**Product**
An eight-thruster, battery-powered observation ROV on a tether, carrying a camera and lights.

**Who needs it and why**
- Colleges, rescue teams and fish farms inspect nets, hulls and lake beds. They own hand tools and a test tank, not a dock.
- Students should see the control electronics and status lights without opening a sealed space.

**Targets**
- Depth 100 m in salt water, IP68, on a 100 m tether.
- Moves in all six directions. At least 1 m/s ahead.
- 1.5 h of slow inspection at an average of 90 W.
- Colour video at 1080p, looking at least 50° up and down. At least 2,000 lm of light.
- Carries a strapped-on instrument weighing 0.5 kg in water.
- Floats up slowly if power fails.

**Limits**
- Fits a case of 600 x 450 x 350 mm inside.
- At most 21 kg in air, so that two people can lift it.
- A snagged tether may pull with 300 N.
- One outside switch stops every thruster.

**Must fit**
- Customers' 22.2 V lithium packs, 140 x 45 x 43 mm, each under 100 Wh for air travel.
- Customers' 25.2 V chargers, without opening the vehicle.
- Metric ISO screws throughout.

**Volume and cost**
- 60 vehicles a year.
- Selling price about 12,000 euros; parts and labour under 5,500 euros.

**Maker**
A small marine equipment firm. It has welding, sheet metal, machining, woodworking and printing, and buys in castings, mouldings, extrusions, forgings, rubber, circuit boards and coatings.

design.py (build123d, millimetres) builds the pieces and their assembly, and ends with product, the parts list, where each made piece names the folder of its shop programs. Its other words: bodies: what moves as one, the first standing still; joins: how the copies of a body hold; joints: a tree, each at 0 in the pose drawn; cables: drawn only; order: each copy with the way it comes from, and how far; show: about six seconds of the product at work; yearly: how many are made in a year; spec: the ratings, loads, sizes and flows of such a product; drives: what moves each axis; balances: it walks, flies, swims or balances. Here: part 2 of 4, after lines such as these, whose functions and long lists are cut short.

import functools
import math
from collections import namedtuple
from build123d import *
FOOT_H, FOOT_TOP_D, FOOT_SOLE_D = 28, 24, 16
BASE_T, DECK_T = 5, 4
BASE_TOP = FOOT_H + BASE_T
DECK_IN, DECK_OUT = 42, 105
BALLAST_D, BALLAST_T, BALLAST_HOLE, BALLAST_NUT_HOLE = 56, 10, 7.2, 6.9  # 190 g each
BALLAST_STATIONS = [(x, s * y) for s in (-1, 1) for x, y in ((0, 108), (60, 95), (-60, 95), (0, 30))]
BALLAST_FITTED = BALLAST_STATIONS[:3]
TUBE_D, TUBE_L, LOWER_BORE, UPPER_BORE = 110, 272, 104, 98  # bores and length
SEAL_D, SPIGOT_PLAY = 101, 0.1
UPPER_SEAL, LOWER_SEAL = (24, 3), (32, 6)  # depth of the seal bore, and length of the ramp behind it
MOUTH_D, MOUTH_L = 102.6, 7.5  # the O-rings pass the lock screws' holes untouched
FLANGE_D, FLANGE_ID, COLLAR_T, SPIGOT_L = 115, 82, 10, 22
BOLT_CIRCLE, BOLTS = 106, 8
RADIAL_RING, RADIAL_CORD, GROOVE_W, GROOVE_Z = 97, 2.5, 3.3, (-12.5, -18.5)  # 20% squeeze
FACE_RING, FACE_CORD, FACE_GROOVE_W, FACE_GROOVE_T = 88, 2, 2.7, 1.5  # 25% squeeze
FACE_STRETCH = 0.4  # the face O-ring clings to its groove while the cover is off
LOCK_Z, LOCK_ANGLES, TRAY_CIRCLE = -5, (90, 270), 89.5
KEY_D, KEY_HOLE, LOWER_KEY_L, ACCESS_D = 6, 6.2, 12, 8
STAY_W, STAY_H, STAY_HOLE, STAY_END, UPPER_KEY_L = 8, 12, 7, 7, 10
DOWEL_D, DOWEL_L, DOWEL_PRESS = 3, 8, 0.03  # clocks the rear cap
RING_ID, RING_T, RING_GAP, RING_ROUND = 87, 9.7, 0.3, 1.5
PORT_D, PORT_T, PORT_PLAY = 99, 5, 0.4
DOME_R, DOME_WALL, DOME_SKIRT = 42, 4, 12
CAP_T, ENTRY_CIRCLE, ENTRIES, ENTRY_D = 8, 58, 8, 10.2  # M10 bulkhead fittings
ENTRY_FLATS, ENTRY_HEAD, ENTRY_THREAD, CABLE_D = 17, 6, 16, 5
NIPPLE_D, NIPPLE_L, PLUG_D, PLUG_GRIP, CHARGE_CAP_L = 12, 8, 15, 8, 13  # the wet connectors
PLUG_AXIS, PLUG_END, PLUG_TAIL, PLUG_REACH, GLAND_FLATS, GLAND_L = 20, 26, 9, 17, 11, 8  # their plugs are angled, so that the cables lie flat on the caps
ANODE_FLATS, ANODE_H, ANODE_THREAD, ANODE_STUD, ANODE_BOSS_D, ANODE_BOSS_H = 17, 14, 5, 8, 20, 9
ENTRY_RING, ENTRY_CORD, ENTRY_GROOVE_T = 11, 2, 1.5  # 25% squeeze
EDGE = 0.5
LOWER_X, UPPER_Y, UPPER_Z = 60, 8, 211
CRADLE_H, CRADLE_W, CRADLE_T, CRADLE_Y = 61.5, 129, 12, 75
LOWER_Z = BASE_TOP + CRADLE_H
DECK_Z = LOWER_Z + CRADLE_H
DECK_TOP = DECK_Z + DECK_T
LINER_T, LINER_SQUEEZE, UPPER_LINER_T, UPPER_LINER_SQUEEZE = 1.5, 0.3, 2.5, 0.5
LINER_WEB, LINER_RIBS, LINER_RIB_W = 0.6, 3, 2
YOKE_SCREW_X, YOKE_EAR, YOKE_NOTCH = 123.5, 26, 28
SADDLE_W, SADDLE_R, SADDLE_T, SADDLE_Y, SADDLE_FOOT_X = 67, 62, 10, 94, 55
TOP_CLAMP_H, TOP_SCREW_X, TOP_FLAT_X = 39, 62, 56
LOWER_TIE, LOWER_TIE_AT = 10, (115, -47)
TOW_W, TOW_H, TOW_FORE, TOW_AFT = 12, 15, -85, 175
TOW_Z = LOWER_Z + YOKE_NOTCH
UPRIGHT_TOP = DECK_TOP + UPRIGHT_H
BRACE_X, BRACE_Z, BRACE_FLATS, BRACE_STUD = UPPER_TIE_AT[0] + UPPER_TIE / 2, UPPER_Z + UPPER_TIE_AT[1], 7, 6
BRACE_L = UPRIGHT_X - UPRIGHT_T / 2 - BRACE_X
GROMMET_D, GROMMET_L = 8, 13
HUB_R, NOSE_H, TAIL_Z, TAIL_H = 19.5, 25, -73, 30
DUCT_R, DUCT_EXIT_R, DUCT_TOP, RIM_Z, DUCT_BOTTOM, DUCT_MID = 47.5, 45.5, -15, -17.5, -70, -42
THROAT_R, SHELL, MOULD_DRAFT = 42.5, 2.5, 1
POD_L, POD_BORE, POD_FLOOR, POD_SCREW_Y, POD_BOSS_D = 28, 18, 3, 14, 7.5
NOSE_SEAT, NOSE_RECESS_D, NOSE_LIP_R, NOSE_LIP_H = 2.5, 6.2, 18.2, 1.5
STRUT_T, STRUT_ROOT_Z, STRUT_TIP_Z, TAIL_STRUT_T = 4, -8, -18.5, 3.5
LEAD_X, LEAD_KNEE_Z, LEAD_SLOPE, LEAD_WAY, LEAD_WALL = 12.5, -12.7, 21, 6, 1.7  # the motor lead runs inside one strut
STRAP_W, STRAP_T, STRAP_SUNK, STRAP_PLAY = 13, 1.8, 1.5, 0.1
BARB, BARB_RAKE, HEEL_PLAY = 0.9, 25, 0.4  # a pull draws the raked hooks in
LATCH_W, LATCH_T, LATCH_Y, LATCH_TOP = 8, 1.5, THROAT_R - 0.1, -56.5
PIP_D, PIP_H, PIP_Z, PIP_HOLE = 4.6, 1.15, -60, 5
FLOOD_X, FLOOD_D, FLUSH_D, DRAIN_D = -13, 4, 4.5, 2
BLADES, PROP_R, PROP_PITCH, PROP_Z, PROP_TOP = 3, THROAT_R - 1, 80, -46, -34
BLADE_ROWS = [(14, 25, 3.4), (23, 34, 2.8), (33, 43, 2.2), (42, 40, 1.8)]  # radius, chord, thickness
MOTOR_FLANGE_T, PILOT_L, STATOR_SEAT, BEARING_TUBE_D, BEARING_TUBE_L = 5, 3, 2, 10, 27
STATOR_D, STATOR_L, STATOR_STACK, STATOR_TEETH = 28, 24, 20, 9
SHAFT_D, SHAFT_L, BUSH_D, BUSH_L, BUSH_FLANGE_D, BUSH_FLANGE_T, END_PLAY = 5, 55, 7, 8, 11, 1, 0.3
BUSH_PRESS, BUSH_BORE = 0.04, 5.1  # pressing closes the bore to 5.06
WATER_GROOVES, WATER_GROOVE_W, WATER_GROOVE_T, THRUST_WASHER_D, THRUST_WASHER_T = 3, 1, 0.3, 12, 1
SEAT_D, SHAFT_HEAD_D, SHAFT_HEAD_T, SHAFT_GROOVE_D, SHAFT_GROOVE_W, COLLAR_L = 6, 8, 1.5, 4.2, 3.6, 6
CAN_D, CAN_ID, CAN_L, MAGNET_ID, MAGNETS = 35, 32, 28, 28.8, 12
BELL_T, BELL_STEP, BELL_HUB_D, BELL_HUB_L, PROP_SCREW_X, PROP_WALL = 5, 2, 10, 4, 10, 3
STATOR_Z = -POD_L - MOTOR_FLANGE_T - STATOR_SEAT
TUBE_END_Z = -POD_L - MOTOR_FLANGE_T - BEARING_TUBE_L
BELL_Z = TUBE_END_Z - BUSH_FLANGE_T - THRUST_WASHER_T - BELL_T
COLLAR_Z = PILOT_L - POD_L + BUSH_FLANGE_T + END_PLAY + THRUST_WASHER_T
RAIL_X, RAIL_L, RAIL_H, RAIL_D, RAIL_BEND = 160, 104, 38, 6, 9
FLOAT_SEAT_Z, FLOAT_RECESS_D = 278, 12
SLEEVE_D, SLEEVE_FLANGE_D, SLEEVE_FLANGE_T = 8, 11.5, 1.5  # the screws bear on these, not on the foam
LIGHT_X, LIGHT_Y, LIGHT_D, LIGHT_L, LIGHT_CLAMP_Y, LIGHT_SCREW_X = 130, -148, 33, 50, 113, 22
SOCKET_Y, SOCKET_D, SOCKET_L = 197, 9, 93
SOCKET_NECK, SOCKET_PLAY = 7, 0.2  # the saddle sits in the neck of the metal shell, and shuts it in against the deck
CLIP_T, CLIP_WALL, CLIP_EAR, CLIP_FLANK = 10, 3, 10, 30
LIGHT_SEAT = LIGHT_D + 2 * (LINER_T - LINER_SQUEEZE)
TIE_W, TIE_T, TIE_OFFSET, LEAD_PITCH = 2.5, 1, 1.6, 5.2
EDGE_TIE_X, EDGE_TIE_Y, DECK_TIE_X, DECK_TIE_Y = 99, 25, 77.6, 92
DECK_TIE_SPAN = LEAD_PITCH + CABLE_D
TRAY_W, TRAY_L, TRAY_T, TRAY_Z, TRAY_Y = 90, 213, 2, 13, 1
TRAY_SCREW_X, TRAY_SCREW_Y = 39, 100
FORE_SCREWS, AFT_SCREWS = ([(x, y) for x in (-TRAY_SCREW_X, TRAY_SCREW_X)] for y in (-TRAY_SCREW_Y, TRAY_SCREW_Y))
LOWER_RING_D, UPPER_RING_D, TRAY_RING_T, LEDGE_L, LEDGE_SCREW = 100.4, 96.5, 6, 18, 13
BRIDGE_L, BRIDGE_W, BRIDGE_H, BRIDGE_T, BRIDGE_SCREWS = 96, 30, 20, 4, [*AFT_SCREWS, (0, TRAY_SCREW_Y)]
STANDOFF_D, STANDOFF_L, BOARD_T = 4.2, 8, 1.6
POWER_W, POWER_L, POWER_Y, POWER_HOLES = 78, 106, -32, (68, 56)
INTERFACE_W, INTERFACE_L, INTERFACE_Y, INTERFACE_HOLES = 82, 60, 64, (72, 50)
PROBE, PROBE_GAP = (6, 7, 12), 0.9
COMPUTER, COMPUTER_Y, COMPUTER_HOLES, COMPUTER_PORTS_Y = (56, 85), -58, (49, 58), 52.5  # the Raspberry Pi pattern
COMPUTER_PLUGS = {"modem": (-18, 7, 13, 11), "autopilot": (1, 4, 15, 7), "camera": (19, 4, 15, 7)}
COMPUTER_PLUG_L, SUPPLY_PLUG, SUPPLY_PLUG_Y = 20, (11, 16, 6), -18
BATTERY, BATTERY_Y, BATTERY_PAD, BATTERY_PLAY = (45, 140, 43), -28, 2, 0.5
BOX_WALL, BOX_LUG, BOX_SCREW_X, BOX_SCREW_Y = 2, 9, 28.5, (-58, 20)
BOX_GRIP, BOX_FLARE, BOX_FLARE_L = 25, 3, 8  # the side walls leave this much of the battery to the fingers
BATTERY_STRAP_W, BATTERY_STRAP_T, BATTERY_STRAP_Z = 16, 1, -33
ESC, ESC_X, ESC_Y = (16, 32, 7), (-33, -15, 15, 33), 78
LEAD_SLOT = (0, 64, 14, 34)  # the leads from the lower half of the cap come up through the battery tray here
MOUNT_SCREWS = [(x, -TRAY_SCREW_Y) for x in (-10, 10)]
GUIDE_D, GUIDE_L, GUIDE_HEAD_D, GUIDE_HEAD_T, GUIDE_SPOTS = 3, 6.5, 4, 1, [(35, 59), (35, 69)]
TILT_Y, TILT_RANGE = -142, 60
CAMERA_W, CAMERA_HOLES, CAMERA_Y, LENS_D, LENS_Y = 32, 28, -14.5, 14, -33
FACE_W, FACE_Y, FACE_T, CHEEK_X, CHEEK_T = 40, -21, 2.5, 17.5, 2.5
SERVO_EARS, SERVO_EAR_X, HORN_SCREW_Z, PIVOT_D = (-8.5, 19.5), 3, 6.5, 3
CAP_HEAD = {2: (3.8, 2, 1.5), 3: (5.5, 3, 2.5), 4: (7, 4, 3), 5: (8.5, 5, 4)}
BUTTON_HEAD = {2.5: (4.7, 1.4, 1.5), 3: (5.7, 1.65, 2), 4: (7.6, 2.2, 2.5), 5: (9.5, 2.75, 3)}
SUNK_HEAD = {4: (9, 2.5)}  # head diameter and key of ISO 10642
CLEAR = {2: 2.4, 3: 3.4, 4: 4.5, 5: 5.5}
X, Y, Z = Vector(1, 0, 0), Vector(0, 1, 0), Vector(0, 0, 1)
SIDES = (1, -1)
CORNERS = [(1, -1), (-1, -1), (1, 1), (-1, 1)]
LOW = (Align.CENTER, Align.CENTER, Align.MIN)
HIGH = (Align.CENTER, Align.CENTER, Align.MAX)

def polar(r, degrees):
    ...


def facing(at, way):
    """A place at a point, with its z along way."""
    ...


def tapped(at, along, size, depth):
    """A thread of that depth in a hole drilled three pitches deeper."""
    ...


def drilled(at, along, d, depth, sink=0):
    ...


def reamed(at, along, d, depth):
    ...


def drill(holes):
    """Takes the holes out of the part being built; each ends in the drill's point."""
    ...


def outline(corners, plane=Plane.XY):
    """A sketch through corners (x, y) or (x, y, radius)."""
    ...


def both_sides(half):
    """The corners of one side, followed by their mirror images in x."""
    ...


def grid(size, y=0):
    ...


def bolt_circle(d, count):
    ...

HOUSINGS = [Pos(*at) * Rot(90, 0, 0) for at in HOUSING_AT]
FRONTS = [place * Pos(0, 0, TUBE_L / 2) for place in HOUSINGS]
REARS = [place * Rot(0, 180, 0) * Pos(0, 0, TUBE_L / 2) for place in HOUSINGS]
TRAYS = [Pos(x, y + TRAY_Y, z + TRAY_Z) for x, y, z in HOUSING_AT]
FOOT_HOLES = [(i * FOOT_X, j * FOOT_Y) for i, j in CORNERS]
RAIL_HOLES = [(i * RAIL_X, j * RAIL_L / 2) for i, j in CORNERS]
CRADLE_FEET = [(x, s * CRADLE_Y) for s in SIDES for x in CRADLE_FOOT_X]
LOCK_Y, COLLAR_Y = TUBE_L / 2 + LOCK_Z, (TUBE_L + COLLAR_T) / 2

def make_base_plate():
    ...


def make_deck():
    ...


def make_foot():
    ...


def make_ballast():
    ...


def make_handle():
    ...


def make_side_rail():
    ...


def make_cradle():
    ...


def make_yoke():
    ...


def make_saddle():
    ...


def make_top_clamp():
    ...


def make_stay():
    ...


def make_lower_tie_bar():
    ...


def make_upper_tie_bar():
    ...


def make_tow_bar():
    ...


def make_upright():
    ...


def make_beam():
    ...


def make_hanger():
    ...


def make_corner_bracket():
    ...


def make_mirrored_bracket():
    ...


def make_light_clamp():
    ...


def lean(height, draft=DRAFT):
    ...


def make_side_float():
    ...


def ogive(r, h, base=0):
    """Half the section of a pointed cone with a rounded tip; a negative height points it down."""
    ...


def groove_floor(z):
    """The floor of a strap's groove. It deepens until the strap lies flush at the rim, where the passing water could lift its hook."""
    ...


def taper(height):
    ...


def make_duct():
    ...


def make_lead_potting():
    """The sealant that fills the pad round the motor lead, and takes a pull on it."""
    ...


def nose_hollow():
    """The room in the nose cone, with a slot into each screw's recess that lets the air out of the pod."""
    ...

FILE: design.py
def make_nose_cone():
    with BuildPart() as cone:
        revolve(ogive(HUB_R, NOSE_H))
        Cylinder(NOSE_LIP_R, NOSE_LIP_H, align=HIGH)
        add(nose_hollow(), mode=Mode.SUBTRACT)
        with GridLocations(1, 2 * POD_SCREW_Y, 1, 2):
            Cylinder(CLEAR[3] / 2, NOSE_H, mode=Mode.SUBTRACT)
            with Locations((0, 0, NOSE_SEAT)):
                Cone(NOSE_RECESS_D / 2, NOSE_RECESS_D / 2 + taper(NOSE_H), NOSE_H, align=LOW, mode=Mode.SUBTRACT)
    return cone.part


def tail_hollow():
    """The room in the tail cone, and the hole in its tip by which it drains."""
    with BuildPart() as hollow:
        revolve(ogive(HUB_R - SHELL, SHELL + 0.5 - TAIL_H, TAIL_Z))
        with Locations((0, 0, TAIL_Z - TAIL_H - 1)):
            Cone(DRAIN_D / 2, DRAIN_D / 2 + taper(2 * SHELL + 1), 2 * SHELL + 1, align=LOW)
    return hollow.part


def make_tail_cone():
    inner = lambda z: groove_floor(z) + STRAP_PLAY
    hook, heel, foot = RIM_Z + STRAP_PLAY, DUCT_BOTTOM - HEEL_PLAY, DUCT_BOTTOM - 5.5
    side = [(THROAT_R, foot), (DUCT_R + 3, foot), (DUCT_R + 3, DUCT_TOP), (inner(hook) + 0.2, DUCT_TOP), (inner(hook) - BARB, hook + 0.6),
            (inner(hook) - BARB, hook - lean(BARB, BARB_RAKE)), (inner(hook), hook), (inner(heel), heel), (THROAT_R, heel)]
    with BuildPart() as strap:
        extrude(outline(side, Plane.YZ), STRAP_W / 2, taper=0.6 * MOULD_DRAFT)
        mirror(about=Plane.YZ)
        revolve(outline([(0, foot), (inner(foot) + STRAP_T, foot), (inner(DUCT_TOP) + STRAP_T, DUCT_TOP), (0, DUCT_TOP)], Plane.XZ), mode=Mode.INTERSECT)
    back = LATCH_Y - LATCH_T
    with BuildPart() as latch:
        with Locations(facing((0, back, PIP_Z), Y)):
            Cylinder(PIP_D / 2, LATCH_T + PIP_H, align=LOW)
        split(bisect_by=Plane((0, LATCH_Y, PIP_Z + PIP_D / 2), z_dir=(0, 0.6 * PIP_D, PIP_H)), keep=Keep.BOTTOM)
        blade = [(back, foot), (THROAT_R + 0.5, foot), (THROAT_R + 0.5, heel), (LATCH_Y, heel), (LATCH_Y, LATCH_TOP - 0.8), (LATCH_Y - 0.5, LATCH_TOP), (back, LATCH_TOP)]
        extrude(outline(blade, Plane.YZ), LATCH_W / 2, both=True, taper=0.6 * MOULD_DRAFT)
    arm = [(HUB_R - 8, TAIL_Z - 13), (THROAT_R + 1, foot + 0.3), (THROAT_R + 1, heel - 0.5), (HUB_R + 4, TAIL_Z - 1), (HUB_R - 8, TAIL_Z - 1)]
    with BuildPart() as cone:
        revolve(ogive(HUB_R, -TAIL_H, TAIL_Z))
        for s in SIDES:
            extrude(outline([(s * y, z) for y, z in arm], Plane.YZ), TAIL_STRUT_T / 2, both=True)
            add([Rot(0, 0, 90 - 90 * s) * side.part for side in (strap, latch)])
        add(tail_hollow(), mode=Mode.SUBTRACT)
    return cone.part


@functools.cache
def make_left_propeller():
    """Three blades of constant pitch on a hub that slips over the rotor."""
    sections = []
    for r, chord, thick in BLADE_ROWS:
        angle = math.degrees(math.atan2(PROP_PITCH, 2 * math.pi * r))
        sections.append(Plane((r, 0, PROP_Z), Y, X) * Sketch([Face(Wire([Edge.make_ellipse(chord / 2, thick / 2)]))]).rotate(Axis.Z, -angle))
    with BuildPart() as prop:
        blade = loft(sections, mode=Mode.PRIVATE)
        with PolarLocations(0, BLADES):
            add(blade)
        Cylinder(PROP_R, -2 * TAIL_Z, mode=Mode.INTERSECT)
        with Locations((0, 0, BELL_Z - PROP_WALL)):
            Cylinder(HUB_R, PROP_TOP - BELL_Z + PROP_WALL, align=LOW)
        with Locations((0, 0, BELL_Z)):
            Cylinder(CAN_D / 2 + 0.2, -BELL_Z, align=LOW, mode=Mode.SUBTRACT)
            Cylinder(BELL_HUB_D / 2 + 0.1, 2 * PROP_WALL, mode=Mode.SUBTRACT)
            with GridLocations(2 * PROP_SCREW_X, 1, 2, 1):
                Cylinder(CLEAR[3] / 2, 2 * PROP_WALL, mode=Mode.SUBTRACT)
            with GridLocations(1, 2 * PROP_SCREW_X, 1, 2):
                Cylinder(FLUSH_D / 2, 2 * PROP_WALL, mode=Mode.SUBTRACT)
    return prop.part


def make_right_propeller():
    with BuildPart() as prop:
        add(make_left_propeller())
        mirror(about=Plane.XZ, mode=Mode.REPLACE)
    return prop.part


# Outside of the stator base from the pod's end to the rotor's, as (radius, z)
STATOR_BASE_PROFILE = [
    (POD_BORE / 2 - 0.1 - EDGE, PILOT_L - POD_L), (POD_BORE / 2 - 0.1, PILOT_L - POD_L - EDGE), (POD_BORE / 2 - 0.1, -POD_L), (HUB_R, -POD_L),
    (HUB_R, -POD_L - MOTOR_FLANGE_T), (BEARING_TUBE_D / 2 + 1.5, -POD_L - MOTOR_FLANGE_T), (BEARING_TUBE_D / 2 + 1.5, STATOR_Z),
    (BEARING_TUBE_D / 2 - 0.03, STATOR_Z), (BEARING_TUBE_D / 2 - 0.03, TUBE_END_Z + 0.3), (BEARING_TUBE_D / 2 - 0.33, TUBE_END_Z)]
STATOR_BASE_HOLES = [*[drilled((x, 0, -POD_L), -Z, d, MOTOR_FLANGE_T + 1) for x, d in ((LEAD_X + 1.5, 7.5), (FLOOD_X, FLOOD_D))],
                     *[tapped((0, s * POD_SCREW_Y, -POD_L), -Z, 3, MOTOR_FLANGE_T + 1) for s in SIDES]]


def make_stator_base():
    with BuildPart() as base:
        revolve(outline([(BUSH_D / 2, PILOT_L - POD_L), *STATOR_BASE_PROFILE, (BUSH_D / 2, TUBE_END_Z)], Plane.XZ))
        drill(STATOR_BASE_HOLES)
    return base.part


BELL_BORE = SEAT_D - 0.03
BELL_PROFILE = [
    (BELL_HUB_D / 2 - EDGE, BELL_Z - BELL_HUB_L), (BELL_HUB_D / 2, BELL_Z - BELL_HUB_L + EDGE), (BELL_HUB_D / 2, BELL_Z), (CAN_D / 2 - EDGE, BELL_Z), (CAN_D / 2, BELL_Z + EDGE),
    (CAN_D / 2, BELL_Z + BELL_T - BELL_STEP), (CAN_ID / 2 - 0.03, BELL_Z + BELL_T - BELL_STEP), (CAN_ID / 2 - 0.03, BELL_Z + BELL_T - 0.3), (CAN_ID / 2 - 0.33, BELL_Z + BELL_T)]
BELL_HOLES = [*[tapped((s * PROP_SCREW_X, 0, BELL_Z), Z, 3, BELL_T + 1) for s in SIDES], *[drilled((0, s * PROP_SCREW_X, BELL_Z), Z, FLUSH_D, BELL_T + 1) for s in SIDES]]


def make_rotor_bell():
    with BuildPart() as bell:
        revolve(outline([(BELL_BORE / 2, BELL_Z - BELL_HUB_L), *BELL_PROFILE, (BELL_BORE / 2, BELL_Z + BELL_T)], Plane.XZ))
        drill(BELL_HOLES)
    return bell.part


# The head behind the bell and the groove for the collar's screw carry reverse thrust
SHAFT_Z, SHAFT_EDGE = BELL_Z - BELL_HUB_L, 0.3
SEAT_END_Z, SHAFT_GROOVE_Z = BELL_Z + BELL_T - 0.5, COLLAR_Z + COLLAR_L / 2


def make_shaft():
    tip, r = SHAFT_Z + SHAFT_L, SHAFT_D / 2
    low, high = (SHAFT_GROOVE_Z - s * SHAFT_GROOVE_W / 2 for s in SIDES)
    section = [(0, SHAFT_Z - SHAFT_HEAD_T), (SHAFT_HEAD_D / 2, SHAFT_Z - SHAFT_HEAD_T), (SHAFT_HEAD_D / 2, SHAFT_Z), (SEAT_D / 2, SHAFT_Z), (SEAT_D / 2, SEAT_END_Z - 1), (r, SEAT_END_Z),
               (r, low), (SHAFT_GROOVE_D / 2, low), (SHAFT_GROOVE_D / 2, high), (r, high), (r, tip - SHAFT_EDGE), (r - SHAFT_EDGE, tip), (0, tip)]
    with BuildPart() as shaft:
        revolve(outline(section, Plane.XZ))
    return shaft.part


def make_stator():
    with BuildPart() as stator:
        Cylinder(STATOR_D / 2 - 1, STATOR_L, align=HIGH)
        with Locations((0, 0, -STATOR_L / 2)):
            Cylinder(STATOR_D / 2, STATOR_STACK)
            with PolarLocations(STATOR_D / 2, STATOR_TEETH, 20):
                Box(1.6, 1.8, STATOR_STACK, mode=Mode.SUBTRACT)
        Cylinder(BEARING_TUBE_D / 2, STATOR_L, align=HIGH, mode=Mode.SUBTRACT)
    return stator.part


def make_magnet_ring():
    with BuildPart() as ring:
        Cylinder(CAN_D / 2, CAN_L, align=LOW)
        Cylinder(CAN_ID / 2, CAN_L, align=LOW, mode=Mode.SUBTRACT)
        with BuildSketch(Plane.XY.offset(STATOR_Z - (STATOR_L + STATOR_STACK) / 2 - BELL_Z - BELL_T + BELL_STEP)):
            Circle(CAN_ID / 2)
            Circle(MAGNET_ID / 2, mode=Mode.SUBTRACT)
            with PolarLocations(CAN_ID / 2, MAGNETS):
                Rectangle(5, 1, mode=Mode.SUBTRACT)
        extrude(amount=STATOR_STACK)
    return ring.part


def make_bush():
    with BuildPart() as bush:
        Cylinder(BUSH_FLANGE_D / 2, BUSH_FLANGE_T, align=LOW)
        Cylinder((BUSH_D + BUSH_PRESS) / 2, BUSH_L - BUSH_FLANGE_T, align=HIGH)
        Cylinder(BUSH_BORE / 2, 2 * BUSH_L, mode=Mode.SUBTRACT)
        with PolarLocations(BUSH_BORE / 2, WATER_GROOVES):
            Box(2 * WATER_GROOVE_T, WATER_GROOVE_W, 2 * BUSH_L, mode=Mode.SUBTRACT)
            with Locations((BUSH_BORE / 2 - 0.5, 0, BUSH_FLANGE_T)):
                Box(BUSH_BORE, WATER_GROOVE_W, WATER_GROOVE_T, align=HIGH, mode=Mode.SUBTRACT)
    return bush.part


def make_collar():
    with BuildPart() as collar:
        Cylinder(5, COLLAR_L, align=LOW)
        Cylinder(SHAFT_D / 2 + 0.01, COLLAR_L, align=LOW, mode=Mode.SUBTRACT)
        with Locations(facing((0, 0, COLLAR_L / 2), X)):
            Cylinder(1.5, 6, align=LOW, mode=Mode.SUBTRACT)
    return collar.part


# ---------------------------------------------------------------- housings

LOCK_WAYS = [Vector(*polar(1, angle)) for angle in LOCK_ANGLES]
TUBE_HOLES = [drilled(out * TUBE_D / 2 + e * LOCK_Y * Z, -out, CLEAR[3], (TUBE_D - MOUTH_D) / 2 + 1) for out in LOCK_WAYS for e in SIDES]


def seal_bore(bore, depth, ramp):
    """From the tube's end inward, as (radius, depth): the mouth, a lead-in for the O-rings, their seat, and a ramp to the bore."""
    return [(MOUTH_D / 2 + 0.3, 0), (MOUTH_D / 2, 0.5), (MOUTH_D / 2, MOUTH_L), (SEAL_D / 2, MOUTH_L + 2.2), (SEAL_D / 2, depth), (bore / 2, depth + ramp)]


def pressure_tube(bore, seal, holes=()):
    half = [(r, TUBE_L / 2 - depth) for r, depth in seal_bore(bore, *seal)]
    with BuildPart() as tube:
        revolve(outline([(TUBE_D / 2, TUBE_L / 2), *half, *[(r, -z) for r, z in reversed(half)], (TUBE_D / 2, -TUBE_L / 2)], Plane.XZ))
        if holes:
            drill(holes)
    return tube.part


def make_lower_tube():
    """Turned all over from thick pipe; between its seal bores the wall is 3 thick."""
    return pressure_tube(LOWER_BORE, LOWER_SEAL, TUBE_HOLES)


def make_upper_tube():
    return pressure_tube(UPPER_BORE, UPPER_SEAL)


SPIGOT_R, STEP_R = (SEAL_D - SPIGOT_PLAY) / 2, (MOUTH_D - SPIGOT_PLAY) / 2
SPIGOT_STEP = [(STEP_R, 0), (STEP_R, 0.3 - MOUTH_L), (SPIGOT_R, -0.7 - MOUTH_L)]
FACE_GROOVE_R = ((FACE_RING + FACE_STRETCH) / 2, (FACE_RING + FACE_STRETCH) / 2 + FACE_GROOVE_W)
# These go right through, over the tube's end: two M3 x 35 screws in them jack the flange off its O-rings
FLANGE_FACE_HOLES = [tapped((x, y, COLLAR_T), -Z, 3, COLLAR_T + 1) for x, y in bolt_circle(BOLT_CIRCLE, BOLTS)]
DOWEL_AT = (0, BOLT_CIRCLE / 2)
# One flange serves all six ends: the lower tubes' lock screws go into its spigot, the upper housing's key screws into its collar
FLANGE_JIG_HOLES = [*[tapped(out * STEP_R + LOCK_Z * Z, -out, 3, 5.5) for out in LOCK_WAYS], *[tapped((s * TRAY_CIRCLE / 2, 0, -SPIGOT_L), Z, 3, 7) for s in SIDES],
                    *[tapped((s * FLANGE_D / 2, 0, COLLAR_T / 2), -s * X, 3, 7) for s in SIDES], reamed((*DOWEL_AT, COLLAR_T), -Z, DOWEL_D - DOWEL_PRESS, DOWEL_L / 2 + 1)]


def make_flange():
    grooves = [p for z in GROOVE_Z for p in ((SPIGOT_R, z + GROOVE_W / 2), (RADIAL_RING / 2, z + GROOVE_W / 2), (RADIAL_RING / 2, z - GROOVE_W / 2), (SPIGOT_R, z - GROOVE_W / 2))]
    inner, outer = FACE_GROOVE_R
    section = [
        (FLANGE_ID / 2, COLLAR_T), (inner, COLLAR_T), (inner, COLLAR_T - FACE_GROOVE_T), (outer, COLLAR_T - FACE_GROOVE_T), (outer, COLLAR_T),
        (FLANGE_D / 2 - EDGE, COLLAR_T), (FLANGE_D / 2, COLLAR_T - EDGE), (FLANGE_D / 2, EDGE), (FLANGE_D / 2 - EDGE, 0), *SPIGOT_STEP, *grooves,
        (SPIGOT_R, EDGE - SPIGOT_L), (SPIGOT_R - EDGE, -SPIGOT_L), (FLANGE_ID / 2, -SPIGOT_L)]
    with BuildPart() as flange:
        revolve(outline(section, Plane.XZ))
        drill(FLANGE_FACE_HOLES + FLANGE_JIG_HOLES)
    return flange.part


RING_RECESS = PORT_T - RING_GAP


def make_front_ring():
    recess = (PORT_D + PORT_PLAY) / 2
    section = [(recess, 0), (FLANGE_D / 2 - EDGE, 0), (FLANGE_D / 2, EDGE), (FLANGE_D / 2, RING_T, RING_ROUND),
               (RING_ID / 2 + EDGE, RING_T), (RING_ID / 2, RING_T - EDGE), (RING_ID / 2, RING_RECESS), (recess, RING_RECESS)]
    with BuildPart() as ring:
        revolve(outline(section, Plane.XZ))
        drill([drilled((x, y, RING_T), -Z, CLEAR[3], RING_T + 1) for x, y in bolt_circle(BOLT_CIRCLE, BOLTS)])
    return ring.part


def make_front_cover():
    with BuildPart() as cover:
        Cylinder(PORT_D / 2, PORT_T, align=LOW)
        chamfer(cover.edges().filter_by(GeomType.CIRCLE), EDGE)
    return cover.part


ENTRY_SPOTS = bolt_circle(ENTRY_CIRCLE, ENTRIES)
CAP_TOP = CAP_T + ANODE_BOSS_H
CAP_THREAD = tapped((0, 0, CAP_TOP), -Z, ANODE_THREAD, ANODE_STUD + 1.5)
# The outer side, from the boss to the rim, as (radius, z)
CAP_PROFILE = [(ANODE_BOSS_D / 2 - EDGE, CAP_TOP), (ANODE_BOSS_D / 2, CAP_TOP - EDGE), (ANODE_BOSS_D / 2, CAP_T + EDGE), (ANODE_BOSS_D / 2 + EDGE, CAP_T), (FLANGE_D / 2 - EDGE, CAP_T), (FLANGE_D / 2, CAP_T - EDGE)]
CAP_HOLES = {CLEAR[3]: [*bolt_circle(BOLT_CIRCLE, BOLTS), DOWEL_AT], ENTRY_D: ENTRY_SPOTS}


def make_rear_cap():
    with BuildPart() as cap:
        revolve(outline([(0, 0), (0, CAP_TOP), *CAP_PROFILE, (FLANGE_D / 2, EDGE), (FLANGE_D / 2 - EDGE, 0)], Plane.XZ))
        drill([CAP_THREAD, *[drilled((x, y, CAP_T), -Z, d, CAP_T + 1) for d, spots in CAP_HOLES.items() for x, y in spots]])
    return cap.part


def make_dome():
    with BuildPart() as dome:
        with BuildSketch(Plane.XZ):
            with BuildLine():
                inner = DOME_R - DOME_WALL
                Polyline((inner, DOME_SKIRT), (inner, 0), (PORT_D / 2, 0), (PORT_D / 2, PORT_T), (DOME_R, PORT_T), (DOME_R, DOME_SKIRT))
                for r in (DOME_R, inner):
                    CenterArc((0, DOME_SKIRT), r, 0, 90)
                Line((0, DOME_SKIRT + inner), (0, DOME_SKIRT + DOME_R))
            make_face()
        revolve()
    return dome.part


def make_liner(bore, thick):
    """A band with ribs on its outside, which have room to bulge."""
    with BuildPart() as liner:
        Cylinder(bore / 2 + LINER_WEB, SADDLE_T)
        with Locations([(0, 0, (k / (LINER_RIBS - 1) - 0.5) * (SADDLE_T - LINER_RIB_W)) for k in range(LINER_RIBS)]):
            Cylinder(bore / 2 + thick, LINER_RIB_W)
        Cylinder(bore / 2, SADDLE_T, mode=Mode.SUBTRACT)
    return liner.part


def entry(top=None):
    """An M10 x 1 bulkhead fitting with a groove for its O-ring; top is the (diameter, height) of what stands on the hexagon."""
    with BuildPart() as fitting:
        with BuildSketch():
            RegularPolygon(ENTRY_FLATS / 2, 6, major_radius=False)
        extrude(amount=ENTRY_HEAD)
        Cylinder(ENTRY_RING / 2 + ENTRY_CORD + 0.3, ENTRY_GROOVE_T, align=LOW, mode=Mode.SUBTRACT)
        with Locations((0, 0, 2)):
            Cylinder(5, ENTRY_THREAD + 2, align=HIGH)
        if top:
            with Locations((0, 0, ENTRY_HEAD)):
                Cylinder(top[0] / 2, top[1], align=LOW)
    return fitting.part


def make_socket():
    return entry((NIPPLE_D, NIPPLE_L))


def make_locking_sleeve(length):
    """It screws on a socket's nipple; by itself it is a blind cap."""
    with BuildPart() as sleeve:
        with Locations((0, 0, ENTRY_HEAD + 1)):
            Cylinder(PLUG_D / 2, length, align=LOW)
        chamfer(sleeve.edges().filter_by(GeomType.CIRCLE), EDGE)
        Cylinder(NIPPLE_D / 2, ENTRY_HEAD + NIPPLE_L, align=LOW, mode=Mode.SUBTRACT)
    return sleeve.part


def make_plug(gland=False):
    """An angled plug with its tail along x; one that is wired by hand ends in a gland nut. The sleeve, which turns on it, is drawn as part of it"""
    with BuildPart() as plug:
        with Locations((0, 0, PLUG_END)):
            Cylinder(NIPPLE_D / 2, PLUG_END - ENTRY_HEAD - 1 - PLUG_GRIP, align=HIGH)
        fillet(plug.edges().sort_by().last, 1)
        add(make_locking_sleeve(PLUG_GRIP))
        with Locations(facing((0, 0, PLUG_AXIS), X)):
            Cylinder(PLUG_TAIL / 2, PLUG_REACH, align=LOW)
        if gland:
            with BuildSketch(Plane.YZ.offset(PLUG_REACH)):
                with Locations((0, PLUG_AXIS)):
                    RegularPolygon(GLAND_FLATS / 2, 6, major_radius=False)
            extrude(amount=GLAND_L)
    return plug.part


def make_blank_plug():
    return entry()


def make_relief_valve():
    return entry((14, 12))


def make_anode():
    with BuildPart() as anode:
        with BuildSketch():
            RegularPolygon(ANODE_FLATS / 2, 6, major_radius=False)
        extrude(amount=ANODE_H)
        Cylinder(ANODE_THREAD / 2, ANODE_STUD, align=HIGH)
    return anode.part


def make_main_switch():
    return entry((20, 16))


def make_depth_sensor():
    return entry((9, 4))


# ---------------------------------------------------------------- trays and camera head

def tray_ring(d):
    with BuildPart() as ring:
        Cylinder(d / 2, TRAY_RING_T, align=HIGH)
        Cylinder(FLANGE_ID / 2, TRAY_RING_T, align=HIGH, mode=Mode.SUBTRACT)
        with Locations([(x, TRAY_Z, 0) for x, y in AFT_SCREWS]):
            Box(12, 9, LEDGE_L, align=(Align.CENTER, Align.MAX, Align.MAX))
        # Tapped M3
        with Locations([facing((x, TRAY_Z, -LEDGE_SCREW), Y) for x, y in AFT_SCREWS]):
            Cylinder(1.5, 9, align=HIGH, mode=Mode.SUBTRACT)
        with GridLocations(TRAY_CIRCLE, 1, 2, 1):
            Cylinder(CLEAR[3] / 2, TRAY_RING_T, align=HIGH, mode=Mode.SUBTRACT)
    return ring.part


def make_lower_tray_ring():
    return tray_ring(LOWER_RING_D)


def make_upper_tray_ring():
    return tray_ring(UPPER_RING_D)


# The heat bridge is drawn upside down, as it lies on the saw
BRIDGE_HOLES = [*[tapped((x, LEDGE_SCREW, 0), Z, 3, BRIDGE_T + 1) for x, y in BRIDGE_SCREWS], *[drilled((s * TRAY_CIRCLE / 2, 0, TRAY_Z), Y, CLEAR[3], BRIDGE_T + 1) for s in SIDES]]


def make_heat_bridge():
    section = [(0, 0), (BRIDGE_W, 0), (BRIDGE_W, BRIDGE_T), (BRIDGE_T, BRIDGE_T), (BRIDGE_T, BRIDGE_H), (0, BRIDGE_H)]
    with BuildPart() as bridge:
        extrude(outline(section, Plane.YZ), BRIDGE_L / 2, both=True)
        drill(BRIDGE_HOLES)
    return bridge.part


def tray_blank(holes, slots):
    """Slots are (x, y, length along x, length along y)."""
    with BuildSketch() as blank:
        RectangleRounded(TRAY_W, TRAY_L, 2)
        for d, spots in holes.items():
            with Locations(spots):
                Circle(d / 2, mode=Mode.SUBTRACT)
        for x, y, w, l in slots:
            with Locations((x, y)):
                SlotOverall(max(w, l), min(w, l), rotation=90 * (l > w), mode=Mode.SUBTRACT)
    return blank.sketch


POWER_STANDOFFS = grid(POWER_HOLES, POWER_Y)
INTERFACE_STANDOFFS, COMPUTER_STANDOFFS = grid(INTERFACE_HOLES, INTERFACE_Y), grid(COMPUTER_HOLES, COMPUTER_Y)
BOX_SCREWS = [(s * BOX_SCREW_X, y) for y in BOX_SCREW_Y for s in SIDES]


def battery_tray_blank():
    return tray_blank({CLEAR[3]: FORE_SCREWS + BRIDGE_SCREWS + BOX_SCREWS, STANDOFF_D: POWER_STANDOFFS}, [(0, -TRAY_L / 2, 64, 26), LEAD_SLOT])


def make_battery_tray():
    with BuildPart() as tray:
        extrude(battery_tray_blank(), TRAY_T)
    return tray.part


def control_tray_blank():
    return tray_blank({CLEAR[3]: FORE_SCREWS + AFT_SCREWS + MOUNT_SCREWS, STANDOFF_D: INTERFACE_STANDOFFS + COMPUTER_STANDOFFS, GUIDE_D: GUIDE_SPOTS}, [(0, 21, 78, 20), (0, TRAY_L / 2, 64, 20)])


def make_control_tray():
    with BuildPart() as tray:
        extrude(control_tray_blank(), TRAY_T)
    return tray.part


def board(w, l, holes, d=3.2):
    with BuildPart() as bare:
        with BuildSketch():
            RectangleRounded(w, l, 3)
            with Locations(grid(holes)):
                Circle(d / 2, mode=Mode.SUBTRACT)
        extrude(amount=BOARD_T)
    return bare.part


def make_power_board():
    return board(POWER_W, POWER_L, POWER_HOLES)


def make_interface_board():
    return board(INTERFACE_W, INTERFACE_L, INTERFACE_HOLES)

def make_computer():
    """It is drawn with the plugs that stand in its ports"""
    with BuildPart() as computer:
        with BuildSketch():
            with Locations((0, COMPUTER_PORTS_Y - COMPUTER[1] / 2)):
                RectangleRounded(*COMPUTER, 3)
            with Locations(grid(COMPUTER_HOLES)):
                Circle(1.35, mode=Mode.SUBTRACT)
        extrude(amount=BOARD_T)
        for x, y, size in ((19, 44, (14, 17, 16)), (1, 44, (14, 17, 16)), (-18, 42, (16, 21, 13.5)), (-24.5, 0, (5, 51, 8.5)), (0, -4, (15, 15, 7))):
            with Locations((x, y, BOARD_T)):
                Box(*size, align=LOW)
        for x, z, wide, thick in COMPUTER_PLUGS.values():
            with Locations((x, COMPUTER_PORTS_Y + COMPUTER_PLUG_L / 2, BOARD_T + z)):
                Box(wide, COMPUTER_PLUG_L, thick)
        with Locations(((COMPUTER[0] + SUPPLY_PLUG[0]) / 2, SUPPLY_PLUG_Y, 0)):
            Box(*SUPPLY_PLUG, align=LOW)
    return computer.part


def cased(size, r):
    """A bought module that stands on z = 0."""
    with BuildPart() as module:
        Box(*size, align=LOW)
        fillet(module.edges().filter_by(Axis.Z), r)
    return module.part


def make_leak_probe():
    """A sponge-tipped probe; it is stuck on by its end, just over the lowest line of the tube."""
    with BuildPart() as probe:
        Box(*PROBE, align=HIGH)
    return probe.part


BATTERY_FRONT, BATTERY_FLOOR = BATTERY_Y - BATTERY[1] / 2, -BATTERY_PAD - BATTERY[2]
BOX_W, BOX_BACK = BATTERY[0] + 2 * (BATTERY_PLAY + BOX_WALL), BATTERY_FRONT + BATTERY[1] + BOX_WALL


def make_battery_box():
    """A trough under the tray, in line with the flange's bore; the battery slides in from the front over flared lips, and a strap draws it against the back wall."""
    length, behind = BATTERY[1], (Align.CENTER, Align.MAX, Align.MAX)
    sill, jamb, inside = BOX_BACK - length, BATTERY_FRONT + BOX_GRIP, BOX_W / 2 - BOX_WALL

    def lip(start, face, out):
        """The section (along, across) of a wall's mouth, which leans outward from that inner face."""
        return [(start + BOX_FLARE_L, face), (start, face + out * BOX_FLARE), (start, face + out * (BOX_FLARE + BOX_WALL)), (start + BOX_FLARE_L, face + out * BOX_WALL)]

    with BuildPart() as box:
        with Locations((0, BOX_BACK, 0)):
            Box(BOX_W, BOX_BACK - jamb - BOX_FLARE_L, -BATTERY_FLOOR, align=behind)
        with Locations((0, BOX_BACK, BATTERY_FLOOR)):
            Box(BOX_W, length - BOX_FLARE_L, BOX_WALL, align=behind)
        extrude(outline(lip(sill, BATTERY_FLOOR, -1), Plane.YZ), BOX_W / 2, both=True)
        for s in SIDES:
            extrude(outline([(x, y) for y, x in lip(jamb, s * inside, s)]), BATTERY_STRAP_Z + BATTERY_STRAP_W / 2 + 1)
        with Locations([(x, y, 0) for x, y in BOX_SCREWS]):
            Box(2 * BOX_SCREW_X - BOX_W + 1, BOX_LUG, BOX_LUG, align=HIGH)
            Cylinder(1.5, BOX_LUG, align=HIGH, mode=Mode.SUBTRACT)  # tapped M3
        # Two keepers a side hold the strap while it is open
        with Locations([(s * BOX_W / 2, y, BATTERY_STRAP_Z) for y in BOX_SCREW_Y for s in SIDES]):
            Box(2 * BATTERY_STRAP_T + 4, 6, BATTERY_STRAP_W + 5)
        with Locations([(s * (BOX_W + BATTERY_STRAP_T + 0.6) / 2, BATTERY_Y, BATTERY_STRAP_Z) for s in SIDES]):
            Box(BATTERY_STRAP_T + 0.6, length, BATTERY_STRAP_W + 1, mode=Mode.SUBTRACT)
        with Locations((0, BOX_BACK - BOX_WALL, 0)):
            Box(BOX_W - 2 * BOX_WALL, length, -BATTERY_FLOOR, align=behind, mode=Mode.SUBTRACT)
    return box.part


def make_battery_pad():
    return cased((BATTERY[0], BATTERY[1] - BOX_GRIP, BATTERY_PAD), 3)


def make_battery_strap():
    with BuildPart() as strap:
        with BuildSketch(Plane.XY.offset(BATTERY_STRAP_Z)):
            with Locations((0, (BATTERY_FRONT + BOX_BACK) / 2)):
                RectangleRounded(BOX_W + 2 * BATTERY_STRAP_T, BOX_BACK - BATTERY_FRONT + 2 * BATTERY_STRAP_T, BATTERY_STRAP_T)
                Rectangle(BOX_W, BOX_BACK - BATTERY_FRONT, mode=Mode.SUBTRACT)
        extrude(amount=BATTERY_STRAP_W / 2, both=True)
    return strap.part


MOUNT_SCREW_Y = UPPER_Y + TRAY_Y + MOUNT_SCREWS[0][1] - TILT_Y


def make_camera_mount():
    inner = 0.5 - CHEEK_X
    with BuildPart() as mount:
        with BuildSketch(Plane.YZ.offset(inner)):
            with Locations((MOUNT_SCREW_Y / 2 - 3, 0)):
                RectangleRounded(MOUNT_SCREW_Y + 16, 12, 3)
        extrude(amount=SERVO_EAR_X - inner)
        with Locations((0, MOUNT_SCREW_Y, -6)):
            Box(-2 * inner, 10, TRAY_Z + 6, align=LOW)
        with Locations((inner + 3.5, sum(SERVO_EARS) / 2, 0)):
            Box(30, 23.2, 13, align=(Align.MIN, Align.CENTER, Align.CENTER), mode=Mode.SUBTRACT)
        drill([*[tapped((SERVO_EAR_X, y, 0), -X, 2, 7) for y in SERVO_EARS], *[tapped((x, MOUNT_SCREW_Y, TRAY_Z), -Z, 3, 9) for x, y in MOUNT_SCREWS]])
        with Locations(facing((inner, 0, 0), X)):
            Cylinder(PIVOT_D / 2 + 0.05, 4, align=LOW, mode=Mode.SUBTRACT)
    return mount.part


def make_camera_cradle():
    with BuildPart() as cradle:
        with BuildSketch(Plane.XZ.offset(-FACE_Y)):
            RectangleRounded(FACE_W, FACE_W, 1)
            Circle(LENS_D / 2 + 2, mode=Mode.SUBTRACT)
        extrude(amount=-FACE_T)
        cheek = [(FACE_Y, -13), (6, -9.5, 4), (6, 9.5, 4), (FACE_Y, 13)]
        for s in SIDES:
            extrude(outline(cheek, Plane.YZ.offset(s * (CHEEK_X + CHEEK_T / 2))), CHEEK_T / 2, both=True)
        with Locations([facing((x, FACE_Y, z), Y) for x, z in grid((CAMERA_HOLES,) * 2)]):
            Cylinder(2.6, CAMERA_Y - BOARD_T - FACE_Y, align=LOW)
            Cylinder(1, 8, align=LOW, mode=Mode.SUBTRACT)  # tapped M2
        with Locations([facing((CHEEK_X, 0, s * HORN_SCREW_Z), X) for s in SIDES]):
            Cylinder(CLEAR[2] / 2, CHEEK_T, align=LOW, mode=Mode.SUBTRACT)
        with Locations(facing((-CHEEK_X, 0, 0), X)):
            Cylinder(PIVOT_D / 2 + 0.15, CHEEK_T, align=HIGH, mode=Mode.SUBTRACT)
    return cradle.part


def make_camera():
    with BuildPart() as camera:
        with BuildSketch(Plane.XZ.offset(-CAMERA_Y)):
            RectangleRounded(CAMERA_W, CAMERA_W, 1)
            with Locations(grid((CAMERA_HOLES,) * 2)):
                Circle(1.15, mode=Mode.SUBTRACT)
        extrude(amount=BOARD_T)
        with Locations(facing((0, CAMERA_Y, 0), -Y)):
            Cylinder(LENS_D / 2 + 1.5, 10, align=LOW)
            Cylinder(LENS_D / 2, CAMERA_Y - LENS_Y, align=LOW)
        with Locations(facing((0, LENS_Y, 0), -Y)):
            Cone(3, 5.5, 1.5, align=HIGH, mode=Mode.SUBTRACT)
    return camera.part


def make_servo():
    middle = sum(SERVO_EARS) / 2
    with BuildPart() as servo:
        with Locations((-2, middle, 0)):
            Box(22, 22.6, 12)
        with Locations((SERVO_EAR_X + 1, middle, 0)):
            Box(2, 32.4, 12)
        with Locations(facing((9, 0, 0), X)):
            Cylinder(5.8, 4, align=LOW)
        with Locations([facing((SERVO_EAR_X, y, 0), X) for y in SERVO_EARS]):
            Cylinder(1.15, 2, align=LOW, mode=Mode.SUBTRACT)
    return servo.part


def make_servo_horn():
    with BuildPart() as horn:
        with BuildSketch(Plane.YZ.offset(CHEEK_X)):
            SlotOverall(2 * HORN_SCREW_Z + 5, 7, rotation=90)
            with GridLocations(1, 2 * HORN_SCREW_Z, 1, 2):
                Circle(1, mode=Mode.SUBTRACT)
        extrude(amount=-2.5)
        with Locations(facing((13, 0, 0), X)):
            Cylinder(2.4, 3, align=LOW)
    return horn.part


# ---------------------------------------------------------------- other bought parts

def make_light():
    with BuildPart() as light:
        Cylinder(LIGHT_D / 2, LIGHT_L, align=HIGH)
        chamfer(light.edges().filter_by(GeomType.CIRCLE), 3)
        Cylinder(12, 2, align=HIGH, mode=Mode.SUBTRACT)
    return light.part


def make_light_bezel():
    with BuildPart() as bezel:
        Cylinder(12, 2.5, align=LOW)
        Cylinder(9, 2.5, align=LOW, mode=Mode.SUBTRACT)
    return bezel.part


def make_light_window():
    with BuildPart() as window:
        Cylinder(9, 1.5, align=LOW)
    return window.part


def make_tether_socket():
    with BuildPart() as socket:
        Cylinder(SOCKET_D / 2, SOCKET_L, align=HIGH)
        chamfer(socket.edges().filter_by(GeomType.CIRCLE), 1)
        with Locations((0, 0, LIGHT_CLAMP_Y - SOCKET_Y)):
            Cylinder(SOCKET_D, CLIP_T + 0.4, mode=Mode.SUBTRACT)
            Cylinder(SOCKET_NECK / 2, CLIP_T + 0.4)
        with GridLocations(3.2, 1, 2, 1):
            Cylinder(1, 10, align=HIGH, mode=Mode.SUBTRACT)
    return socket.part


def cable_tie(corners, head):
    """A tie drawn tight round the corners (x, z); z = 0 is the top of the deck."""
    with BuildPart() as tie:
        with BuildSketch(Plane.XZ):
            offset(outline(corners), TIE_T)
            add(outline(corners), mode=Mode.SUBTRACT)
        extrude(amount=TIE_W / 2, both=True)
        with Locations((head[0], 0, head[1])):
            Box(4, TIE_W + 2, 3.5, align=LOW)
    return tie.part


def make_edge_tie():
    inner, outer, low = EDGE_TIE_X + TIE_OFFSET, DECK_OUT + CABLE_D, -CABLE_D - LEAD_PITCH
    return cable_tie([(inner, 0), (outer, 0, CABLE_D / 2), (outer, low, CABLE_D / 2), (DECK_OUT - 1, low, 2), (inner, -DECK_T)], (DECK_OUT - 2, 0))


def make_deck_tie():
    return cable_tie(both_sides([(DECK_TIE_SPAN / 2, -DECK_T), (DECK_TIE_SPAN / 2, CABLE_D, CABLE_D / 2)]), (0, CABLE_D))


def make_lifting_eye():
    with BuildPart() as eye:
        Cylinder(2.5, 10, align=HIGH)
        Cone(5, 3.5, 6.5, align=LOW)
        with Locations((0, 0, 13.5)):
            Torus(7, 1.9, rotation=(90, 0, 0))
    return eye.part


def hexagon_socket(key, top, depth):
    with Locations((0, 0, top - depth)):
        add(Solid.extrude(Face(Wire.make_polygon([polar(key / math.sqrt(3), 60 * k) for k in range(6)])), Z * depth), mode=Mode.SUBTRACT)


def shank(d, length, tip):
    return [(0, -length), (d / 2 - tip, -length), (d / 2, tip - length), (d / 2, 0)]


@functools.cache
def make_cap_screw(d, length):
    head, high, key = CAP_HEAD[d]
    with BuildPart() as screw:
        revolve(outline([*shank(d, length, 0.12 * d), (head / 2, 0), (head / 2, 0.9 * high), (0.45 * head, high), (0, high)], Plane.XZ))
        hexagon_socket(key, high, 0.55 * high)
    return screw.part


@functools.cache
def make_button_screw(d, length):
    head, high, key = BUTTON_HEAD[d]
    with BuildPart() as screw:
        with BuildSketch(Plane.XZ):
            with BuildLine():
                Polyline((0.31 * head - 0.2, high), (0, high), *shank(d, length, 0.12 * d), (head / 2, 0), (head / 2, 0.15 * high))
                RadiusArc((head / 2, 0.15 * high), (0.31 * head - 0.2, high), -0.6 * head)
            make_face()
        revolve()
        hexagon_socket(key, high, 0.6 * high)
    return screw.part


@functools.cache
def make_countersunk_screw(d, length):
    head, key = SUNK_HEAD[d]
    with BuildPart() as screw:
        revolve(outline([*shank(d, length, 0.12 * d)[:-1], (d / 2, (d - head) / 2), (head / 2, 0), (0, 0)], Plane.XZ))
        hexagon_socket(key, 0, 0.4 * d)
    return screw.part


def make_set_screw(d, length):
    with BuildPart() as screw:
        revolve(outline([*shank(d, length, 0.12 * d), (0, 0)], Plane.XZ))
        hexagon_socket(d / 2, 0, 0.4 * length)
    return screw.part


def make_nut(d, flats, high):
    with BuildPart() as nut:
        with BuildSketch():
            RegularPolygon(flats / 2, 6, major_radius=False)
            Circle(d / 2, mode=Mode.SUBTRACT)
        extrude(amount=high)
    return nut.part


def make_broaching_nut():
    with BuildPart() as nut:
        Cylinder(4.75, 3, align=LOW)
        Cylinder(BALLAST_NUT_HOLE / 2 + 0.04, 1.5, align=HIGH)
        Cylinder(2.5, 6, mode=Mode.SUBTRACT)
    return nut.part


def make_strut():
    with BuildPart() as spacer:
        with BuildSketch():
            RegularPolygon(BRACE_FLATS / 2, 6, major_radius=False)
        extrude(amount=BRACE_L)
        Cylinder(2, BRACE_STUD, align=HIGH)
        with Locations((0, 0, BRACE_L)):
            Cylinder(2, 2 * BRACE_STUD, align=HIGH, mode=Mode.SUBTRACT)
    return spacer.part


def make_sleeve(bore, outside, high):
    with BuildPart() as sleeve:
        Cylinder(outside / 2, high, align=LOW)
        Cylinder(bore / 2, high, align=LOW, mode=Mode.SUBTRACT)
    return sleeve.part


def make_float_sleeve():
    with BuildPart() as sleeve:
        Cylinder(SLEEVE_FLANGE_D / 2, SLEEVE_FLANGE_T, align=LOW)
        Cylinder(SLEEVE_D / 2, FLOAT_SEAT_Z - UPRIGHT_TOP, align=HIGH)
        Cylinder(2.65, 2 * (FLOAT_SEAT_Z - UPRIGHT_TOP), mode=Mode.SUBTRACT)
    return sleeve.part


def make_light_guide():
    with BuildPart() as guide:
        Cylinder(GUIDE_HEAD_D / 2, GUIDE_HEAD_T, align=LOW)
        Cylinder(GUIDE_D / 2, GUIDE_L, align=HIGH)
    return guide.part


def make_pin(d, length):
    with BuildPart() as pin:
        Cylinder(d / 2, length, align=LOW)
        chamfer(pin.edges().filter_by(GeomType.CIRCLE), d / 10)
    return pin.part


def make_o_ring(bore, cord):
    with BuildPart() as ring:
        Torus((bore + cord) / 2, cord / 2)
    return ring.part


# ---------------------------------------------------------------- assembly

UPRIGHT = Rot(90, 0, 0)
DOWN = Rot(180, 0, 0)
SIDE_TURNS = [Rot(0, 0, 0), Rot(0, 0, 180)]
ENDS = FRONTS + REARS
CAP_FACES = [place * Pos(0, 0, COLLAR_T + CAP_T) for place in REARS]
# What stands in the holes of each rear cap. The first lies just above the level on the starboard side; they count over the top.
# Every wet cable ends in a plug, so that each housing is closed by itself and its tray can be drawn out
ENTRY_USE = [
    ["lift fore", "lift aft", "corner fore", "corner aft", "light", "charge", "relief", "link"],
    ["corner aft", "corner fore", "lift aft", "lift fore", "link", "charge", "relief", "light"],
    ["blank", "switch", "blank", "depth", "tether", "link 0", "link 1", "relief"]]
ENTRY_PLACES = [CAP_FACES[h] * Pos(*spot) for h in range(3) for spot in ENTRY_SPOTS]
CONNECTORS = {"corner": "Power", "lift": "Power", "link": "Signal", "light": "Auxiliary", "tether": "Auxiliary", "charge": "Auxiliary"}
FITTINGS = {"relief": "Relief valve", "switch": "Main switch", "depth": "Depth sensor", "blank": "Blanking plug", **{use: f"{kind} socket" for use, kind in CONNECTORS.items()}}
PLUGS = {**{use: f"{kind} plug" for use, kind in CONNECTORS.items()}, "charge": "Charge cap"}
ENTRY_KINDS, PLUG_KINDS = ([kinds.get(use.split()[0]) for uses in ENTRY_USE for use in uses] for kinds in (FITTINGS, PLUGS))
ENTRY_COPIES, PLUG_COPIES = ([f"{kind}-{kinds[:k + 1].count(kind)}" for k, kind in enumerate(kinds) if kind] for kinds in (ENTRY_KINDS, PLUG_KINDS))
# Lanes (x, z) of the wet cables on the deck and under it, as on the port side
LANES = {"lift fore": (DECK_TIE_X - LEAD_PITCH / 2, DECK_TOP + CABLE_D / 2), "lift aft": (DECK_TIE_X + LEAD_PITCH / 2, DECK_TOP + CABLE_D / 2),
         "corner fore": (117, 138), "corner aft": (123, 130), "light": (124, 147), "tether": (LIGHT_X - 33, DECK_TOP + SOCKET_D / 2)}
# Each cable leaves its plug flat across the cap, by these corners (x, z), to its lane
LINK_X = ENTRY_SPOTS[1][0]
DRESSING = {"lift fore": [(33, 154)], "light": [(LANES["light"][0], 100)], "tether": [(52, LANES["tether"][1])],
            "link": [(LINK_X, 110), (LINK_X, 147)], "link 0": [(LINK_X, 161)], "link 1": [(-LINK_X, 161)]}
# Lock screws stand on top of each end of the lower housings and under it; under their sterns they are keys
TOP_LOCKS, LOW_LOCKS = ([p * facing(out * TUBE_D / 2 + LOCK_Z * Z, out) for p in FRONTS[:2] + REARS[:2]] for out in LOCK_WAYS)
LOCKS, LOWER_KEYS = TOP_LOCKS + LOW_LOCKS[:2], LOW_LOCKS[2:]
UPPER_KEYS = [facing((i * FLANGE_D / 2, UPPER_Y + j * COLLAR_Y, UPPER_Z), i * X) for i, j in CORNERS]
STAY_PLACES = [Pos(i * TOP_SCREW_X, UPPER_Y + j * COLLAR_Y, UPPER_Z) * Rot(0, 0, 90 + 90 * j) for i, j in CORNERS]
FORE_RINGS, AFT_RING = [Pos(0, TRAY_Y - TRAY_SCREW_Y - LEDGE_SCREW, 0) * place for place in HOUSINGS], REARS[2] * Pos(0, 0, -SPIGOT_L)
PROBE_PLACES = [p * Pos(0, PROBE_GAP + (PROBE[1] - bore) / 2, -SPIGOT_L - z) for p, bore, z in zip(REARS, (SEAL_D, SEAL_D, UPPER_BORE), (0, 0, TRAY_RING_T))]
BOARD_UP, BOARD_DOWN = Pos(0, 0, STANDOFF_L), Pos(0, 0, TRAY_T - STANDOFF_L) * Rot(0, 180, 0)
POWER_PLACES = [tray * Pos(0, POWER_Y, 0) * BOARD_UP for tray in TRAYS[:2]]
INTERFACE_PLACE, COMPUTER_PLACE = TRAYS[2] * Pos(0, INTERFACE_Y, 0) * BOARD_DOWN, TRAYS[2] * Pos(0, COMPUTER_Y, 0) * BOARD_UP
LIGHT_Z = DECK_Z - LIGHT_SEAT / 2
LIGHT_PLACES = [facing((s * LIGHT_X, LIGHT_Y, LIGHT_Z), -Y) for s in SIDES]
SOCKET_PLACE = facing((LIGHT_X, SOCKET_Y, DECK_TOP + SOCKET_D / 2), Y)


def entries(kind):
    return [place for place, *kinds in zip(ENTRY_PLACES, ENTRY_KINDS, PLUG_KINDS) if kind in kinds]


def across_cap(h, use):
    """The corners of a wet cable behind the cap, from its plug outward."""
    spots = DRESSING.get(use, []) + ([LANES[use]] if use in LANES else [])
    return [Vector(-x if h == 1 else x, CAP_FACES[h].position.Y + PLUG_AXIS, z) for x, z in spots]


def plug_place(h, use):
    """An angled plug whose tail points along its cable; the keyed socket is turned to suit before its nut is tightened."""
    at = ENTRY_PLACES[ENTRIES * h + ENTRY_USE[h].index(use)].position
    return Plane(at, across_cap(h, use)[0] - at - PLUG_AXIS * Y, Y).location


def plugs(kind):
    return [plug_place(h, use) for h, uses in enumerate(ENTRY_USE) for use in uses if PLUGS.get(use.split()[0]) == kind]


def from_below(spots, z):
    return [Pos(x, y, z) * DOWN for x, y in spots]


def from_above(spots, z):
    return [Pos(x, y, z) for x, y in spots]


def mirrored(x, y):
    return [(i * x, j * y) for i, j in CORNERS]


if __name__ == "__main__":
    base, deck, foot, ballast, handle, rail = make_base_plate(), make_deck(), make_foot(), make_ballast(), make_handle(), make_side_rail()
    cradle, yoke, saddle, top_clamp, lower_tie, upper_tie = make_cradle(), make_yoke(), make_saddle(), make_top_clamp(), make_lower_tie_bar(), make_upper_tie_bar()
    upright, beam, hanger, light_clamp = make_upright(), make_beam(), make_hanger(), make_light_clamp()
    bracket, mirrored_bracket = make_corner_bracket(), make_mirrored_bracket()
    duct, nose, tail, right, left = make_duct(), make_nose_cone(), make_tail_cone(), make_right_propeller(), make_left_propeller()
    stator_base, bell, stator, magnets, bush, collar = make_stator_base(), make_rotor_bell(), make_stator(), make_magnet_ring(), make_bush(), make_collar()
    shaft, set_screw, potting, thrust_washer = make_shaft(), make_set_screw(3, 3), make_lead_potting(), make_sleeve(BUSH_BORE, THRUST_WASHER_D, THRUST_WASHER_T)
    tube, flange, ring, cover, cap, stay = make_lower_tube(), make_flange(), make_front_ring(), make_front_cover(), make_rear_cap(), make_stay()
    liner, upper_liner, light_liner = make_liner(TUBE_D, LINER_T), make_liner(TUBE_D, UPPER_LINER_T), make_liner(LIGHT_D, LINER_T)
    radial_seal, face_seal, entry_seal = make_o_ring(RADIAL_RING, RADIAL_CORD), make_o_ring(FACE_RING, FACE_CORD), make_o_ring(ENTRY_RING, ENTRY_CORD)
    socket, plug, power_plug, charge_cap = make_socket(), make_plug(), make_plug(gland=True), make_locking_sleeve(CHARGE_CAP_L)
    blank, valve, anode, entry_nut = make_blank_plug(), make_relief_valve(), make_anode(), make_nut(10, 16, 5)
    dowel, lower_key, bridge, probe, battery_pad = make_pin(DOWEL_D, DOWEL_L), make_sleeve(3.2, KEY_D, LOWER_KEY_L), make_heat_bridge(), make_leak_probe(), make_battery_pad()
    lower_ring, upper_ring, battery_tray, power_board = make_lower_tray_ring(), make_upper_tray_ring(), make_battery_tray(), make_power_board()
    battery, battery_box, strap, esc = cased(BATTERY, 3), make_battery_box(), make_battery_strap(), cased(ESC, 2)
    standoff, small_standoff = make_sleeve(3, STANDOFF_D, STANDOFF_L), make_sleeve(2.5, STANDOFF_D, STANDOFF_L)
    light, bezel, window, eye = make_light(), make_light_bezel(), make_light_window(), make_lifting_eye()
    grommet, upper_key = make_sleeve(CABLE_D, GROMMET_D, GROMMET_L), make_sleeve(3.2, KEY_D, UPPER_KEY_L)
    washer, ballast_nut, float_sleeve, side_float, brace = make_sleeve(5.3, 10, 1), make_broaching_nut(), make_float_sleeve(), make_side_float(), make_strut()
    edge_tie, deck_tie = make_edge_tie(), make_deck_tie()
    assembly = Compound(children=[
        Pos(0, 0, FOOT_H) * base,  # Base plate-1
        *[Pos(x, y, 0) * foot for x, y in FOOT_HOLES],  # Foot
        *[p * make_button_screw(5, 16) for p in from_above(FOOT_HOLES, BASE_TOP)],  # Foot screw
        *[p * ballast for p in from_above(BALLAST_FITTED, FOOT_H - BALLAST_T)],  # Ballast
        *[p * washer for p in from_below(BALLAST_FITTED, FOOT_H - BALLAST_T)],  # Ballast washer
        *[p * make_button_screw(5, 20) for p in from_below(BALLAST_FITTED, FOOT_H - BALLAST_T - 1)],  # Ballast screw
        *[p * ballast_nut for p in from_above(BALLAST_STATIONS, BASE_TOP)],  # Ballast nut
        *[Pos(s * RAIL_X, 0, BASE_TOP) * rail for s in SIDES],  # Side rail
        *[p * make_button_screw(3, 10) for p in from_below(RAIL_HOLES, FOOT_H)],  # Rail screw
        *[Pos(0, s * CRADLE_Y, LOWER_Z) * UPRIGHT * cradle for s in SIDES],  # Cradle
        *[p * make_button_screw(4, 12) for p in from_below(CRADLE_FEET, FOOT_H)],  # Cradle screw
        *[Pos(s * LOWER_TIE_AT[0], 0, LOWER_Z + LOWER_TIE_AT[1]) * lower_tie for s in SIDES],  # Lower tie bar
        *[facing((i * LOWER_TIE_AT[0], j * (CRADLE_Y + CRADLE_T / 2), LOWER_Z + LOWER_TIE_AT[1]), j * Y) * make_button_screw(4, 20) for i, j in CORNERS],  # Lower tie screw
        *[Pos(0, s * CRADLE_Y, LOWER_Z) * UPRIGHT * yoke for s in SIDES],  # Yoke
        *[p * make_cap_screw(4, 35) for p in from_above(mirrored(YOKE_SCREW_X, CRADLE_Y), LOWER_Z + YOKE_EAR)],  # Yoke screw
        Pos(0, 0, TOW_Z + TOW_H / 2) * make_tow_bar(),  # Tow bar-1
        facing((0, TOW_AFT, TOW_Z + TOW_H / 2), Y) * eye,  # Tether eye-1
        *[Pos(0, s * CRADLE_Y, TOW_Z + TOW_H) * make_cap_screw(4, 55) for s in SIDES],  # Yoke middle screw
